Fabs that run 150 mm wafers rinse and dry a whole cassette at once in a front-loading spin rinse dryer. The dryer's maker needs its rotor: an open carrier for one cassette, overhung from the motor hub amid the spray, with its axis 10° above level. The operator slides the cassette in H-bar end first. It must enter one way up only, and no wafer may leave its slot or touch metal. Short lots are run too.

The PFA cassette (expansion 0.135 mm/m per K) is 143 mm long, 176 wide over its top flanges and 170 high, weighs 1,044 g and is open-topped. Its feet suit a 98 mm channel, its walls a 158 mm gap, hot or cold. It holds 25 wafers of 28 g with 57.5 mm flats, at 4.76 mm pitch, the first 14.5 mm from the H-bar face. Above its feet, wafer centres lie at 89.5 mm and its own centre of mass at 86.

The hub offers a 19.05 H7 bore for a 24 mm stem, a 5 mm slot at radius 16, and a 12 × 12 mm shaft nose tapped M8.

This is a premium product, made by a machining and welding shop with one lathe that swings a whole rotor. Moulds and dies won't pay.

| Target | Limit |
|---|---|
| Volume | 150 a year |
| Swing diameter | 330 mm |
| Length ahead of hub face | 210 mm |
| Mass, empty | 8 kg |
| Speed | rinse 500, dry 1,800 rpm |
| Stress at 1,800 rpm | 0.6 of yield |
| Wafer edge to retainer | 0.5 to 2.5 mm |
| Cassette free in its guides | 20 to 80 °C |
| Balance, loaded | G6.3 |
| Wetted faces | Ra 0.8 µm; no trapped water; traces of acid and alkali |
| Mounting | one tool, from the front, no loose parts |

## Design

**What the spin asks**

At 1,800 rpm (188.5 rad/s) a gram at 100 mm radius pulls 3.6 N, so the rotor's own members load it more than the cassette does. At low speed gravity wins, and once a turn the cassette hangs upside down. Heat matters too: over 60 K the PFA grows 1.2 mm more than a steel cage, in height and in width.

**Decisions**

1. **An open welded cage.** A drive disc and a front ring are joined by four guide bars and three rods. A perforated drum would still need guides inside. In 1.5 mm sheet with a third of it open it adds 1.1 kg, or 0.8 kg if it replaces the three rods, and it shades the spray. Bolting the seven members would make 14 joints that hold water. TIG welds all round close them. All cage pieces are 316L, which welds well and resists the traces of acid and alkali.

2. **The axis 92 mm above the feet.** Wafer centres then lie 2.5 mm below the axis, and spinning presses the wafers into the cassette once ω² × 2.5 mm exceeds g, at about 600 rpm. With flats down, their centre of mass is 0.9 mm higher and the figure is 750 rpm. A 5 mm offset would seat round wafers at 423 rpm, below the rinse speed. But a lot of one wafer would then leave 119 N of imbalance at full speed, against 60 N. I accept that wafers touch the retainers during the rinse.

3. **L-shaped guide bars.** Blocks of 17.8 × 9.525 mm bear the cassette and 2.4 mm fins guide it sideways. The height between bearing faces is 171.5 mm, so 1.5 mm is free cold and 0.3 mm at 80 °C. The upper fins stand 179.2 mm apart, leaving 3.2 mm cold and about 1.9 mm hot. The lower pair carries 300 N: 223 N from the cassette, 62 N from the wafers and 17 N of weight. An upper bar's own pull is larger: 0.19 kg × 0.123 m × ω² = 830 N. Spray holes of 12.7 mm, six in each upper bar and four in each lower, also take weight off the side that has the retainers.

4. **A notched ring.** The flange corners pass 118 mm from the axis. A round opening that large would remove most of the ring under the lower bars, whose ends lie 103 to 121 mm out. So the opening is 209.6 mm with four corner notches, which also refuse an inverted cassette. The sills lie 1.2 mm behind the bearing faces. The bars' 2 mm lead-in takes up that step.

5. **Fixed retainers.** A hinged latch would bring pivots and a spring into clean water. Two fixed PEEK rails, 22° either side of the top, let the wafers pass beneath them as the cassette slides in. Their faces are 74.5 mm from the axis, so the gap is 74.5 + 2.5 cos 22° − 75 = 1.8 mm. Inverted, the cassette meets the upper bars after 1.5 mm, before the wafers' 2.0 mm is used up, so a centred cassette can't press them on the rails. Cold and fully to one side it can, because the nearer rail then stops the wafers after 1.3 mm. Before release the upper fins must close to 177.6 mm apart, which raises that to 1.6 mm.

6. **A steel core held at both ends.** Rail and core weigh about 126 g and pull 360 N. A 9.525 mm core fixed only at the disc would see 360 N × 75 mm = 27 N m, or 318 MPa, far past the 170 MPa yield of 316L. A tab therefore ties its front end to the ring, and the core's stress falls to an estimated 65 MPa. The rail is bored 0.055 mm under the core and shrunk on, so no gap rubs or holds water.

7. **Side rods bent outward.** They stand 158.5 mm apart to flank the cassette's walls, which puts their front ends inside the ring's opening. A foot reaches out to the ring, and the bend doubles as a lead-in.

8. **Two stops and the tilt.** Studs 6.35 mm long meet the H-bar end, and the 10° slope keeps it there. No latch is needed.

9. **One captive bolt.** The stem, 19.02 js7, centres the rotor in the hub, and a 3/16 inch pin in the 5 mm slot sets the angle and carries torque. An M8 bolt, reached through the empty cage, clamps the 44.4 mm shoulder with about 7 kN. That keeps the shoulder shut to about 45 N m. The loaded rotor's weight brings 8.7 kg × 9.81 × 0.07 m = 6 N m. An O-ring round the bolt's head keeps rinse water out of its well.

10. **Balance built in.** A straight rod 132.5 mm below the axis offsets the rails and upper bars. Drillings in ring and disc correct both planes for a full cassette of round wafers; flats facing down leave about 73 µm for the final balancing to take out.

**Making 150 a year without tooling**

- Disc and ring: laser-cut plate, finished on the large lathe. The ring's opening and holes are milled.
- Guide bars and tabs: milled from bar, with stock drill sizes.
- Side rods: bent from bright bar at an inside radius of one diameter, with the foot milled flat.
- Balance rod and cores: sawn and faced; the cores are tapped M4.
- Stem and stops: turned. The stem keeps stock for truing after welding.
- Rails: milled from annealed PEEK, gun-drilled and reamed.
- Centre bolt: turned from 17-4PH, socket broached. Cap: turned from acetal.
- Bought: O-ring 11 × 1.5 in FKM, two M4 × 12 countersunk screws, the dowel pin.

**Assembly, with heat and dirt kept in order**

1. Weld stem and stops to the disc.
2. In a fixture, weld cores, bars and rods to the disc, then bars and rods to the ring.
3. True the stem, shoulder and bores on one axis; ream the pin hole; wash.
4. Warm the rails and shrink them on the cores, through the ring.
5. Screw each tab to its core, then weld it to the ring where it lies. The weld is about 16 mm from the PEEK, behind a copper chill.
6. Balance with a loaded cassette. Electropolish with rails and stem fits masked.
7. Press in the pin, run in the bolt with its O-ring, and fit the cap that guards the stem's end until mounting.

**Check against the brief**

- Volume: met; nothing needs a mould or die, and three rotors a week bring the large lathe about nine jobs.
- Swing diameter: met, 298.5 mm of 330.
- Length ahead of the hub face: met, 190.5 mm of 210.
- Mass: met, 6.95 kg of 8.
- Speed and stress: to be tested. Estimates are 60 MPa in the upper bars, 65 in the cores, 66 to 100 in the balance rod, depending on how stiffly the ring holds its end, and about 90 in the ring, against 102 allowed cold but only about 90 at 80 °C, where 316L yields near 150 MPa. The hot cage must be worked out before release, and the balance rod and ring thickened if they exceed this. Faster running isn't covered.
- Wafer gap: met for round edges at nominal sizes. It is 1.8 mm cold and about 1.3 hot. With the cassette fully to one side it ranges from 0.9 to 2.4 mm, which leaves tolerances only 0.1 mm until the upper fins close in. A flat facing a rail adds up to 5.7 mm there and misses the limit, so wafers are loaded flats down. If a rinse trial shows them turning, the retainers need a new layout.
- No wafer out of its slot or on metal: met for round edges, which meet PEEK after 2.4 mm at most; not shown for turned flats.
- Free in its guides: met at nominal sizes, with 0.3 mm in height at 80 °C; the welding fixture must hold them. Not shown with weld distortion and the cassette's own tolerance, which must be added up first.
- One way up: met. Inverted, the flanges can sink only 57 mm below the axis, which leaves at most 162 mm for a 170 mm cassette.
- Balance: missed in service at the worst place. G6.3 allows 33 µm. Stem play alone can take 31, a loaded cassette lying 1 mm to one side adds about 200, and so does a lot of one wafer. At 80 °C the PFA lifts a full cassette's centre by 0.6 mm, which adds about 120 even if it lies centred. Tighter guides can't cure it: 33 µm allows the cassette under 0.2 mm off centre, and heat alone needs 0.6 mm each side. Before release the dryer's maker must answer: will it accept G6.3 as balanced with a full, centred, cold cassette, and bearings that take the 110 N which full side play and stem play can bring?
- Roughness: to be tested after electropolishing, and on the rails and centre bolt as machined.
- Acid and alkali: 316L and PEEK resist the traces. The centre bolt's wetted 17-4PH head resists acid less well and needs a soak test. Alkali can attack the FKM O-ring, which needs a soak test or a change to EPDM.
- Trapped water: missed at the tab screws, to be tested elsewhere. The 0.3 mm gap round each tab drains outward, but the tab screw's thread isn't sealed, and the blind balance drillings and the centre bolt's socket may hold drops. Before release each tab screw needs sealing both under its head and where the tongue meets the core, in a way that keeps the clamp and survives the weld close by.
- Mounting: met, with one 6 mm key and a captive bolt, once the cap is off.

**Trade-offs I accept**

- The rotor suits one cassette model. Its true centre of mass must be measured, since each millimetre of error shifts the balance by 120 µm.
- It must not spin without its cassette: 285 N would be uncorrected. Before release the dryer needs a sensor that bars the rinse and dry speeds until it finds a cassette; the motor must still bring the top-heavy empty rotor upright for loading. The model doesn't yet include this sensor, the tab screws' seals or the closer upper fins.
- The tab screw's 2.5 kN keeps its joint shut to about 3.5 N m. A rigid tab would draw 4.5 N m. I count on the tab and ring giving way a little, which brings it to an estimated 2.7, still to be tested. If the joint opens, the tab must be made more flexible.
- Renewing a rail means cutting its tab's weld and slitting the rail off. The cage stays whole.

design.py (build123d, millimetres) builds the pieces and their assembly, and ends with product, the parts list, where each made piece names the folder of its shop programs. Its other words: joins: how the copies of a body hold; order: each copy with the way it comes from, and how far; show: about six seconds of the product at work; stands: false if it is held, hung or bolted down; mounted: what a wall, door or bench holds; spins: how it spins; part_of: the larger machine; carries: the load of its use; yearly: how many are made in a year; spec: the ratings, loads, sizes and flows of such a product; tolerances: datums, sizes and fits that matter, by piece.

FILE: design.py
"""Spin rinse dryer rotor for one 150 mm wafer cassette: a welded 316L cage with two PEEK wafer retainers.

 In the dryer, +X is up and the cassette slides in along +Z.
Right and left are as seen from the drive end."""
from math import cos, radians, sin, tan

from build123d import *


# The one cassette that the rotor is shaped and balanced for: high profile, PFA, 25 slots, 143 long, 176 wide, 1044 g
CASSETTE_H = 170
CASSETTE_LIFT = 1.5

# Cage: the weld beads at the ends of bars and rods are not drawn
CAGE_L = 158.75  # clear length between ring and disc
RIM_CHAMFER = 0.8
EDGE_BREAK = 0.4
ROD_D = 9.525

# Front ring
RING_D, RING_T, OPENING_D = 279.4, 4.76, 209.6
NOTCH_SIDE, NOTCH_R = 2.5, 4  # the notches lie this far outside the guide bars' fins
NOTCH_SILL = 1.2  # and this far behind their bearing faces: less than the lead-in, so that the cassette slides up it
JIG_HOLE_D, JIG_HOLE_R = 4.8, 116  # two holes locate the ring in the welding fixture
BALANCE_HOLES = [(12.7, 121, 33), (12.7, 121, 65), (6.35, 121, 76.5), (3.2, 116, 197.5)]  # diameter, radius, angle
HOLE_CHAMFER = 0.5

# Drive disc
DISC_D, DISC_T = 298.5, 7.94
DISC_Z = RING_T + CAGE_L
DISC_BORE = 19.05  # takes the stem's spigot

# Blind drillings in the outer faces balance both planes, with 700 g of wafers 2.5 and the cassette's centre 6 below the axis
RING_TRIM_D, RING_TRIM_DEPTH, RING_TRIM_R, RING_TRIM_ANGLES = 12.7, 1.9, 129, (271, 278, 285, 292)
DISC_TRIM_D, DISC_TRIM_DEPTH, DISC_TRIM_R, DISC_TRIM_ANGLES = 19.05, 3.3, 133, (160, 170, 190, 200)

# Guide bars: the cassette's flanges run in the upper pair, its feet in the lower pair
BAR_W, BAR_T = 17.8, 9.525
FIN_W, FIN_T = 12.7, 2.4
FIN_SETBACK, FIN_ROOT_R = 17, 1.2
LEAD_IN, LEAD_ANGLE, LEAD_CORNER_R = 2, 30, 2.2
BAR_HOLE_D, BAR_HOLE_PITCH = 12.7, 19.05
LOWER_HOLES, LOWER_X, LOWER_Y = 4, -92, 51.5  # X: the face that bears the cassette; Y: the outer face
UPPER_HOLES, UPPER_X, UPPER_Y = 6, LOWER_X + CASSETTE_H + CASSETTE_LIFT, 92

# Rods and stops
SIDE_ROD_Y, SIDE_BEND_R = 84, 14.3
FOOT_L, FOOT_H = 35, 6.35  # the foot is milled flat where it lies on the ring
FOOT_AXIS_Z = FOOT_H - ROD_D / 2
BALANCE_ROD_X = -132.5
STOP_D, STOP_L, STOP_X, STOP_Y = 6.35, 6.35, 6.35, 71.5

# Wafer retainers: 1.8 clear of 150 mm wafers whose centres lie 2.5 below the spin axis.
# Under 600 rpm they catch the wafers at each turn; above it, spinning seats the wafers in the cassette
RAIL_R, RAIL_ANGLE = 81.25, 22
RAIL_L, RAIL_W, RAIL_T = 152, 25.4, 13.5  # ends 0.75 short of the disc, and grows 0.3 at 80 C
RAIL_FACE_W, FLANK_ANGLE = 14.3, 30
FLANK_H = (RAIL_W - RAIL_FACE_W) / 2 / tan(radians(FLANK_ANGLE))
RAIL_BORE = 9.47  # shrunk on the core warm, and still tight at 80 C: there is no gap to hold water
RELIEF_W, RELIEF_DEPTH = 19.05, 6.35  # clears the weld of the core
TONGUE_R, TONGUE_T, TONGUE_PLAY = 5, 3.5, 0.3  # the tab's tongue lies in the rail's end, in a gap that drains outward
TONGUE_Z = 6  # above the ring
TAB_H = TONGUE_Z + TONGUE_T
TAB_RAMP_X, TAB_RAMP_R, TAB_HEEL_X = 11, 7, 22  # the underside ramps down to the ring
TAB_RIDGE_X, TAB_END_X, TAB_END_H = 25, 38, 4.8
CORE_L, CORE_CHAMFER = CAGE_L - TAB_H, 0.2
SCREW_D, SCREW_L, SCREW_HEAD_D, SCREW_KEY = 4, 12, 8.96, 2.5  # clamps the tongue on the core's end with 2.5 kN
SCREW_HOLE_D, CORE_TAP_DEPTH, CORE_DRILL_D, CORE_DRILL_DEPTH = 4.5, 10, 3.3, 12

# Drive stem, for the dryer's one-bolt hub (bore 19.05, slot 5, shaft nose 12 x 12 tapped M8)
STEM_D, STEM_L, STEM_FIT = 19.02, 43, "js7"  # slip fit in the hub's bore
STEM_Z = DISC_Z + DISC_T
HUB_D, HUB_L = 44.4, 19  # fillet-welded on the disc's rear face
SPIGOT_D = DISC_BORE - 0.05  # seal-welded to the disc's inner face and dressed flush, so that no water gets into the joint
WELL_D, WELL_LEAD, WELL_DEPTH = 13.5, 1, 11  # the bolt's head fills it, and the O-ring shuts it
SEAT_Z = WELL_DEPTH - DISC_T
KEEPER_L, BOLT_BORE = 8, 8.5  # a short M8 thread behind the seat keeps the bolt
MOUTH_D, MOUTH_DEPTH = 12.7, 13  # clears the nose of the motor shaft
PIN_D, PIN_L, PIN_R, PIN_DEPTH = 4.76, 15.9, 16, 10  # 3/16 inch dowel: 0.24 of play in the hub's slot
PIN_HOLE_D, PIN_HOLE_DEPTH = 4.74, 10.5
CAP_D, CAP_H, CAP_EDGE_R = 18.4, 5, 1.2
CAP_SPIGOT_D, CAP_SPIGOT_L = 12.4, 12.5

# Centre bolt: tightened 15 degrees past its seat, about 7 kN
BOLT_D, BOLT_PITCH, BOLT_L, THREAD_L, THREAD_CHAMFER = 8, 1.25, 40, 14, 0.8  # M8
WAIST_D, WAIST_R, WAIST_RUN = 6.35, 0.8, 1.5
HEAD_D, HEAD_H = WELL_D - 0.1, 10
KEY_AF, KEY_DEPTH, KEY_PILOT_D, KEY_PILOT_DEPTH = 6.05, 5, 6, 5.5  # for a 6 mm hexagon key
ORING_D, ORING_CORD, ORING_Z = 11, 1.5, -7
GROOVE_D, GROOVE_W = WELL_D - 2 * 0.8 * ORING_CORD, 2.15  # squeezes the O-ring by a fifth

ON_BASE = (Align.CENTER, Align.CENTER, Align.MIN)
UNDER_TOP = (Align.CENTER, Align.CENTER, Align.MAX)


def polar(radius, angle):
    return radius * cos(radians(angle)), radius * sin(radians(angle))


RING_HOLES = [(JIG_HOLE_D, polar(JIG_HOLE_R, a)) for a in (0, 180)] + [(d, polar(r, a)) for d, r, a in BALANCE_HOLES]
RING_TRIMS = [polar(RING_TRIM_R, a) for a in RING_TRIM_ANGLES]
DISC_TRIMS = [polar(DISC_TRIM_R, a) for a in DISC_TRIM_ANGLES]


def ring_opening():
    with BuildSketch() as opening:
        Circle(OPENING_D / 2)
        for x, y in ((UPPER_X, UPPER_Y), (LOWER_X, LOWER_Y)):
            with Locations((x / 2, 0)):
                RectangleRounded(abs(x) + 2 * NOTCH_SILL, 2 * (y + NOTCH_SIDE), NOTCH_R)
    return opening.sketch


def make_front_ring():
    with BuildPart() as ring:
        Cylinder(RING_D / 2, RING_T, align=ON_BASE)
        chamfer(ring.edges().filter_by(GeomType.CIRCLE), RIM_CHAMFER)
        extrude(ring_opening(), RING_T, mode=Mode.SUBTRACT)
        for d, place in RING_HOLES:
            with Locations(place):
                Hole(d / 2)
            chamfer(ring.edges(Select.LAST).filter_by(GeomType.CIRCLE), HOLE_CHAMFER)
        with Locations(*RING_TRIMS):
            Cylinder(RING_TRIM_D / 2, RING_TRIM_DEPTH, align=ON_BASE, mode=Mode.SUBTRACT)
        chamfer(ring.edges(Select.LAST).group_by(Axis.Z)[0], HOLE_CHAMFER)
    return ring.part


def make_drive_disc():
    with BuildPart() as disc:
        Cylinder(DISC_D / 2, DISC_T, align=ON_BASE)
        chamfer(disc.edges().filter_by(GeomType.CIRCLE), RIM_CHAMFER)
        Hole(DISC_BORE / 2)
        chamfer(disc.edges(Select.LAST).group_by(Axis.Z)[-1], HOLE_CHAMFER)
        with Locations(*[(x, y, DISC_T) for x, y in DISC_TRIMS]):
            Hole(DISC_TRIM_D / 2, DISC_TRIM_DEPTH)
        chamfer(disc.edges(Select.LAST).group_by(Axis.Z)[-1], HOLE_CHAMFER)
    return disc.part


def bar_hole_heights(count):
    return [CAGE_L / 2 + (i - (count - 1) / 2) * BAR_HOLE_PITCH for i in range(count)]


def guide_bar(holes, hand):
    """L section along Z. The outer face is Y = 0, the bearing face X = 0; hand -1 is the mirror image."""
    with BuildPart() as bar:
        with BuildSketch():
            Polygon((-FIN_W, 0), (BAR_W, 0), (BAR_W, BAR_T), (0, BAR_T), (0, FIN_T), (-FIN_W, FIN_T), align=None)
        extrude(amount=CAGE_L)
        # Lead-in round the inner corner, at the front end
        with BuildSketch():
            with Locations((LEAD_IN, FIN_T - LEAD_IN)):
                RectangleRounded(BAR_W, 2 * BAR_T, LEAD_CORNER_R, align=(Align.MAX, Align.MIN))
        extrude(amount=LEAD_IN / tan(radians(LEAD_ANGLE)), taper=LEAD_ANGLE, mode=Mode.SUBTRACT)
        # The fin stops short of the disc
        with BuildSketch(Plane.XZ):
            with Locations((0, CAGE_L - FIN_SETBACK)):
                RectangleRounded(2 * FIN_W, 2 * FIN_SETBACK, FIN_ROOT_R, align=(Align.MAX, Align.MIN))
        extrude(amount=-FIN_T, mode=Mode.SUBTRACT)
        with Locations(Plane.XZ), Locations(*[(BAR_W / 2, z) for z in bar_hole_heights(holes)]):
            Hole(BAR_HOLE_D / 2)
        chamfer(bar.edges(Select.LAST).filter_by(GeomType.CIRCLE), EDGE_BREAK)
        if hand < 0:
            mirror(about=Plane.XZ, mode=Mode.REPLACE)
    return bar.part


def make_upper_bar_right():
    return guide_bar(UPPER_HOLES, 1)


def make_upper_bar_left():
    return guide_bar(UPPER_HOLES, -1)


def make_lower_bar_right():
    return guide_bar(LOWER_HOLES, -1)


def make_lower_bar_left():
    return guide_bar(LOWER_HOLES, 1)


def make_side_rod():
    with BuildPart() as rod:
        with BuildLine(Plane.XZ):
            FilletPolyline((0, CAGE_L), (0, FOOT_AXIS_Z), (FOOT_L, FOOT_AXIS_Z), radius=SIDE_BEND_R)
        with BuildSketch(Plane.XY.offset(CAGE_L)):
            Circle(ROD_D / 2)
        sweep()
        split(bisect_by=Plane.XY)
    return rod.part


def make_balance_rod():
    with BuildPart() as rod:
        Cylinder(ROD_D / 2, CAGE_L, align=ON_BASE)
    return rod.part


def make_cassette_stop():
    with BuildPart() as stop:
        Cylinder(STOP_D / 2, STOP_L, align=ON_BASE)
        chamfer(stop.edges().sort_by(Axis.Z)[0], EDGE_BREAK)
    return stop.part


def tab_plan(play=0.0):
    """The tab seen along the core: its round-nosed tongue widens parallel to the rail's flanks."""
    radius, flank = TONGUE_R + play, radians(FLANK_ANGLE)
    apex = -radius / sin(flank)
    shoulder = apex + RAIL_W / 2 / tan(flank)
    with BuildSketch() as plan:
        Polygon((apex, 0), (shoulder, -RAIL_W / 2), (TAB_END_X, -RAIL_W / 2), (TAB_END_X, RAIL_W / 2), (shoulder, RAIL_W / 2), align=None)
        fillet(plan.vertices().sort_by(Axis.X)[0], radius)
    return plan.sketch


def tab_side():
    with BuildSketch() as side:
        Polygon((-TONGUE_R, TONGUE_Z), (TAB_RAMP_X, TONGUE_Z), (TAB_HEEL_X, 0), (TAB_END_X, 0), (TAB_END_X, TAB_END_H),
                (TAB_RIDGE_X, TAB_H), (-TONGUE_R, TAB_H), align=None)
        fillet(side.vertices().sort_by_distance((TAB_RAMP_X, TONGUE_Z, 0))[0], TAB_RAMP_R)
    return side.sketch


def make_rail_tab():
    with BuildPart() as tab:
        extrude(tab_plan(), TAB_H)
        extrude(Plane.XZ * tab_side(), RAIL_W, both=True, mode=Mode.INTERSECT)
        with Locations(Location((0, 0, TONGUE_Z), (180, 0, 0))):
            CounterSinkHole(SCREW_HOLE_D / 2, SCREW_HEAD_D / 2, TONGUE_T, 90)
    return tab.part


def make_retainer_rail():
    """Along Z about its core; the wafers lie toward -X."""
    face, back = -RAIL_T / 2, RAIL_T / 2
    half = [(face, RAIL_FACE_W / 2), (face + FLANK_H, RAIL_W / 2), (back, RAIL_W / 2)]
    with BuildPart() as rail:
        with BuildSketch():
            Polygon(*[(x, -y) for x, y in half], *reversed(half), align=None)
            Circle(RAIL_BORE / 2, mode=Mode.SUBTRACT)
        extrude(amount=RAIL_L)
        extrude(tab_plan(TONGUE_PLAY), TONGUE_T + TONGUE_PLAY, mode=Mode.SUBTRACT)
        with Locations((0, 0, RAIL_L)):
            Box(RAIL_T, RELIEF_W, RELIEF_DEPTH, align=UNDER_TOP, mode=Mode.SUBTRACT)
    return rail.part


def make_rail_core():
    with BuildPart() as core:
        Cylinder(ROD_D / 2, CORE_L, align=ON_BASE)
        chamfer(core.edges().sort_by(Axis.Z)[0], CORE_CHAMFER)
        for d, depth in ((SCREW_D, CORE_TAP_DEPTH), (CORE_DRILL_D, CORE_DRILL_DEPTH)):
            Cylinder(d / 2, depth, align=ON_BASE, mode=Mode.SUBTRACT)
    return core.part


def make_tab_screw():
    with BuildPart() as screw:
        Cylinder(SCREW_D / 2, SCREW_L, align=UNDER_TOP)
        Cone(SCREW_D / 2, SCREW_HEAD_D / 2, (SCREW_HEAD_D - SCREW_D) / 2, align=UNDER_TOP)
        with BuildSketch():
            RegularPolygon(SCREW_KEY / 2, 6, major_radius=False)
        extrude(amount=-0.6 * SCREW_KEY, mode=Mode.SUBTRACT)
    return screw.part


def stem_bores():
    """Radius and height of the bolt's well, and of the bore at the drive end, each from its mouth to the keeper."""
    well, keeper, bore, mouth, c = WELL_D / 2, BOLT_D / 2, BOLT_BORE / 2, MOUTH_D / 2, HOLE_CHAMFER
    return ([(well + WELL_LEAD * tan(radians(LEAD_ANGLE)), -DISC_T), (well, WELL_LEAD - DISC_T), (well, SEAT_Z),
             (keeper + EDGE_BREAK, SEAT_Z), (keeper, SEAT_Z + EDGE_BREAK)],
            [(mouth + c, STEM_L), (mouth, STEM_L - c), (mouth, STEM_L - MOUTH_DEPTH), (bore, STEM_L - MOUTH_DEPTH),
             (bore, SEAT_Z + KEEPER_L), (keeper, SEAT_Z + KEEPER_L)])


def make_drive_stem():
    front, rear = stem_bores()
    with BuildPart() as stem:
        for d, length in ((HUB_D, HUB_L), (STEM_D, STEM_L)):
            Cylinder(d / 2, length, align=ON_BASE)
            chamfer(stem.edges().sort_by(Axis.Z)[-1], HOLE_CHAMFER)
        Cylinder(SPIGOT_D / 2, DISC_T, align=UNDER_TOP)
        with BuildSketch(Plane.XZ):
            Polygon((0, -DISC_T), *front, *reversed(rear), (0, STEM_L), align=None)
        revolve(axis=Axis.Z, mode=Mode.SUBTRACT)
        with Locations((PIN_R, 0, HUB_L)):
            CounterSinkHole(PIN_HOLE_D / 2, PIN_HOLE_D / 2 + EDGE_BREAK, PIN_HOLE_DEPTH, 90)
    return stem.part


def make_stem_cap():
    """Screwed on the centre bolt by hand: guards the stem and the thread until the rotor is mounted."""
    with BuildPart() as cap:
        Cylinder(CAP_D / 2, CAP_H, align=ON_BASE)
        fillet(cap.edges().sort_by(Axis.Z)[-1], CAP_EDGE_R)
        Cylinder(CAP_SPIGOT_D / 2, CAP_SPIGOT_L, align=UNDER_TOP)
        Hole(BOLT_D / 2)  # M8
    return cap.part


def make_centre_bolt():
    """Captive: its thread is run through the stem's keeper, in which its waist then slides. Z = 0 is the seat."""
    head, waist, thread, c = HEAD_D / 2, WAIST_D / 2, BOLT_D / 2, EDGE_BREAK
    with BuildPart() as bolt:
        with BuildSketch(Plane.XZ) as profile:
            Polygon((0, -HEAD_H), (head - c, -HEAD_H), (head, c - HEAD_H), (head, -c), (head - c, 0), (waist, 0),
                    (waist, BOLT_L - THREAD_L - WAIST_RUN), (thread, BOLT_L - THREAD_L), (thread, BOLT_L - THREAD_CHAMFER),
                    (thread - THREAD_CHAMFER, BOLT_L), (0, BOLT_L), align=None)
            fillet(profile.vertices().sort_by_distance((waist, 0, 0))[0], WAIST_R)
            with Locations((GROOVE_D / 2, ORING_Z)):
                Rectangle(head, GROOVE_W, align=(Align.MIN, Align.CENTER), mode=Mode.SUBTRACT)
        revolve(axis=Axis.Z)
        with BuildSketch(Plane.XY.offset(-HEAD_H)):
            RegularPolygon(KEY_AF / 2, 6, major_radius=False)
        extrude(amount=KEY_DEPTH, mode=Mode.SUBTRACT)
        with Locations((0, 0, -HEAD_H)):
            Cylinder(KEY_PILOT_D / 2, KEY_PILOT_DEPTH, align=ON_BASE, mode=Mode.SUBTRACT)
    return bolt.part


def make_bolt_o_ring():
    with BuildPart() as ring:
        Torus((ORING_D + ORING_CORD) / 2, ORING_CORD / 2)
    return ring.part


def make_drive_pin():
    with BuildPart() as pin:
        Cylinder(PIN_D / 2, PIN_L, align=ON_BASE)
        chamfer(pin.edges().filter_by(GeomType.CIRCLE), HOLE_CHAMFER)
    return pin.part


if __name__ == "__main__":
    side_rod, stop = make_side_rod(), make_cassette_stop()
    tab, core, rail, screw = make_rail_tab(), make_rail_core(), make_retainer_rail(), make_tab_screw()
    retainers = [Rot(0, 0, side * RAIL_ANGLE) * Pos(RAIL_R, 0, RING_T) for side in (-1, 1)]
    assembly = Compound(children=[
        Location((0, 0, 0)) * make_front_ring(),  # Front ring-1
        Location((0, 0, DISC_Z)) * make_drive_disc(),  # Drive disc-1
        Location((UPPER_X, -UPPER_Y, RING_T)) * make_upper_bar_right(),  # Upper bar right-1
        Location((UPPER_X, UPPER_Y, RING_T)) * make_upper_bar_left(),  # Upper bar left-1
        Location((LOWER_X, -LOWER_Y, RING_T), (0, 0, 180)) * make_lower_bar_right(),  # Lower bar right-1
        Location((LOWER_X, LOWER_Y, RING_T), (0, 0, 180)) * make_lower_bar_left(),  # Lower bar left-1
        *[Location((0, side * SIDE_ROD_Y, RING_T), (0, 0, side * 90)) * side_rod for side in (-1, 1)],  # Side rod
        Location((BALANCE_ROD_X, 0, RING_T)) * make_balance_rod(),  # Balance rod-1
        *[Location((STOP_X, side * STOP_Y, DISC_Z - STOP_L)) * stop for side in (-1, 1)],  # Cassette stop
        *[place * tab for place in retainers],  # Rail tab
        *[place * Pos(0, 0, TAB_H) * core for place in retainers],  # Rail core
        *[place * Pos(0, 0, TONGUE_Z) * rail for place in retainers],  # Retainer rail
        *[place * Location((0, 0, TONGUE_Z), (180, 0, 0)) * screw for place in retainers],  # Tab screw
        Location((0, 0, STEM_Z)) * make_drive_stem(),  # Drive stem-1
        Location((PIN_R, 0, STEM_Z + HUB_L - PIN_DEPTH)) * make_drive_pin(),  # Drive pin-1
        Location((0, 0, STEM_Z + SEAT_Z)) * make_centre_bolt(),  # Centre bolt-1
        Location((0, 0, STEM_Z + SEAT_Z + ORING_Z)) * make_bolt_o_ring(),  # Bolt O-ring-1
        Location((0, 0, STEM_Z + STEM_L)) * make_stem_cap(),  # Stem cap-1
    ])

STEEL_PIECES = ["Front ring", "Drive disc", "Upper bar right", "Upper bar left", "Lower bar right", "Lower bar left",
                "Side rod", "Balance rod", "Cassette stop", "Rail tab", "Rail core", "Drive stem"]
BARS = ["Upper bar right-1", "Upper bar left-1", "Lower bar right-1", "Lower bar left-1"]
RODS = ["Side rod-1", "Side rod-2", "Balance rod-1"]
UP, DOWN = [0, 0, 1], [0, 0, -1]
M8 = {"d": BOLT_D, "pitch": BOLT_PITCH}

product = {
    "name": "Spin rinse dryer rotor for one 150 mm cassette",
    "yearly": 150,
    "part_of": "spin rinse dryer",
    "pieces": {
        **{name: {"folder": name.lower().replace(" ", "_"), "material": "stainless steel 316L", "finish": "polished stainless steel"}
           for name in STEEL_PIECES},
        "Retainer rail": {"folder": "retainer_rail", "material": "PEEK", "finish": "#b3a88c plastic"},
        "Stem cap": {"folder": "stem_cap", "material": "acetal (POM)", "finish": "white plastic",
                     "threads": [{"male": False, **M8, "from": [0, 0, -CAP_SPIGOT_L], "to": [0, 0, CAP_H]}]},
        "Centre bolt": {"folder": "centre_bolt", "material": "stainless steel 17-4PH", "finish": "stainless steel",
                        "threads": [{"male": True, **M8, "from": [0, 0, BOLT_L - THREAD_L], "to": [0, 0, BOLT_L]}]},
        "Bolt O-ring": {"bought": f"ORING {ORING_D}x{ORING_CORD}", "material": "rubber FKM", "finish": "black rubber"},
        "Tab screw": {"bought": f"ISO10642 M{SCREW_D}x{SCREW_L}", "material": "stainless steel 316", "finish": "stainless steel"},
        "Drive pin": {"bought": "dowel pin 3/16 x 5/8 inch, ASME B18.8.2", "material": "stainless steel 316", "finish": "stainless steel", "grams": 2},
    },
    "joins": [  # the welds are TIG, made in a fixture
        *[[post, plate, "weld"] for post in BARS + RODS for plate in ("Front ring-1", "Drive disc-1")],
        *[[f"{piece}-{i}", "Drive disc-1", "weld"] for piece in ("Cassette stop", "Rail core") for i in (1, 2)],
        *[[f"Rail tab-{i}", "Front ring-1", "weld"] for i in (1, 2)],
        ["Drive stem-1", "Drive disc-1", "weld"],
        *[[f"Retainer rail-{i}", f"Rail core-{i}", "press"] for i in (1, 2)],
        ["Drive pin-1", "Drive stem-1", "press"],
    ],
    # The stem centres the rotor: its limits make it f7 in the hub's H7 bore
    "tolerances": {"Drive stem": {"features": [{"at": [STEM_D / 2, 0, (HUB_L + STEM_L) / 2], "size": STEM_FIT, "ra": 0.8}]}},
    "order": [
        {"put": ["Drive disc-1"]},
        {"put": ["Drive stem-1"], "from": UP, "travel": 20},
        {"put": ["Cassette stop-1", "Cassette stop-2"], "from": DOWN, "travel": 20},
        {"put": ["Rail core-1", "Rail core-2"], "from": DOWN, "travel": 170},
        {"put": BARS + RODS, "from": DOWN, "travel": 170},
        {"put": ["Front ring-1"], "from": DOWN, "travel": 30},
        # The bare cage is trued, bored and washed. The rails go on through the ring; to renew one, only its tab is taken off
        {"put": ["Retainer rail-1", "Retainer rail-2"], "from": DOWN, "travel": 170},
        *[{"put": [f"Rail tab-{i}"], "from": [*polar(1, side * RAIL_ANGLE), 0], "travel": 80} for i, side in ((1, -1), (2, 1))],
        {"put": ["Tab screw-1", "Tab screw-2"], "from": DOWN, "travel": 30},  # each tab is then welded where it lies, with a copper chill toward the PEEK
        # The rotor is balanced, and electropolished with its rails masked; the rest goes on clean
        {"put": ["Drive pin-1"], "from": UP, "travel": 40},
        {"group": "bolt", "steps": [{"put": ["Centre bolt-1"]}, {"put": ["Bolt O-ring-1"], "from": DOWN, "travel": 10}]},
        {"put": ["@bolt"], "from": DOWN, "travel": 230},
        {"put": ["Stem cap-1"], "from": UP, "travel": 20},
    ],
    "stands": False,  # in use it overhangs from the dryer's hub; on a bench it stands on its ring
    "mounted": ["Drive stem-1"],
    "spins": {"axis": UP, "at": [0, 0, STEM_Z + HUB_L]},
    "show": [{"move": {"spin": 720}, "seconds": 6}],
    "carries": [{"on": ["Lower bar right-1", "Lower bar left-1"], "newtons": 300, "way": [-1, 0, 0]}],  # the full cassette's pull at 1,800 rpm, and its weight
    "spec": {
        "wafer": 150, "rpm": 1800, "range_c": [20, 80], "grams": 6950,
        "size": [DISC_D, DISC_D, STEM_Z + STEM_L + CAP_H],
        "wetted": ["Front ring-1", "Drive disc-1", "Centre bolt-1", "Bolt O-ring-1", "Drive stem-1", *BARS, *RODS,
                   *[f"{piece}-{i}" for piece in ("Cassette stop", "Rail tab", "Rail core", "Retainer rail", "Tab screw") for i in (1, 2)]],
        "meets": ["deionised water", "nitrogen"],
        "mates": [["Drive stem-1", "dryer hub 19.05", [0, 0, STEM_Z + HUB_L], UP],
                  ["Centre bolt-1", "M8"],
                  ["Front ring-1", "cassette 150", [0, 0, 0], DOWN],  # the ring admits it, the bars bear it
                  *[[bar, "cassette 150"] for bar in BARS]],
    },
}
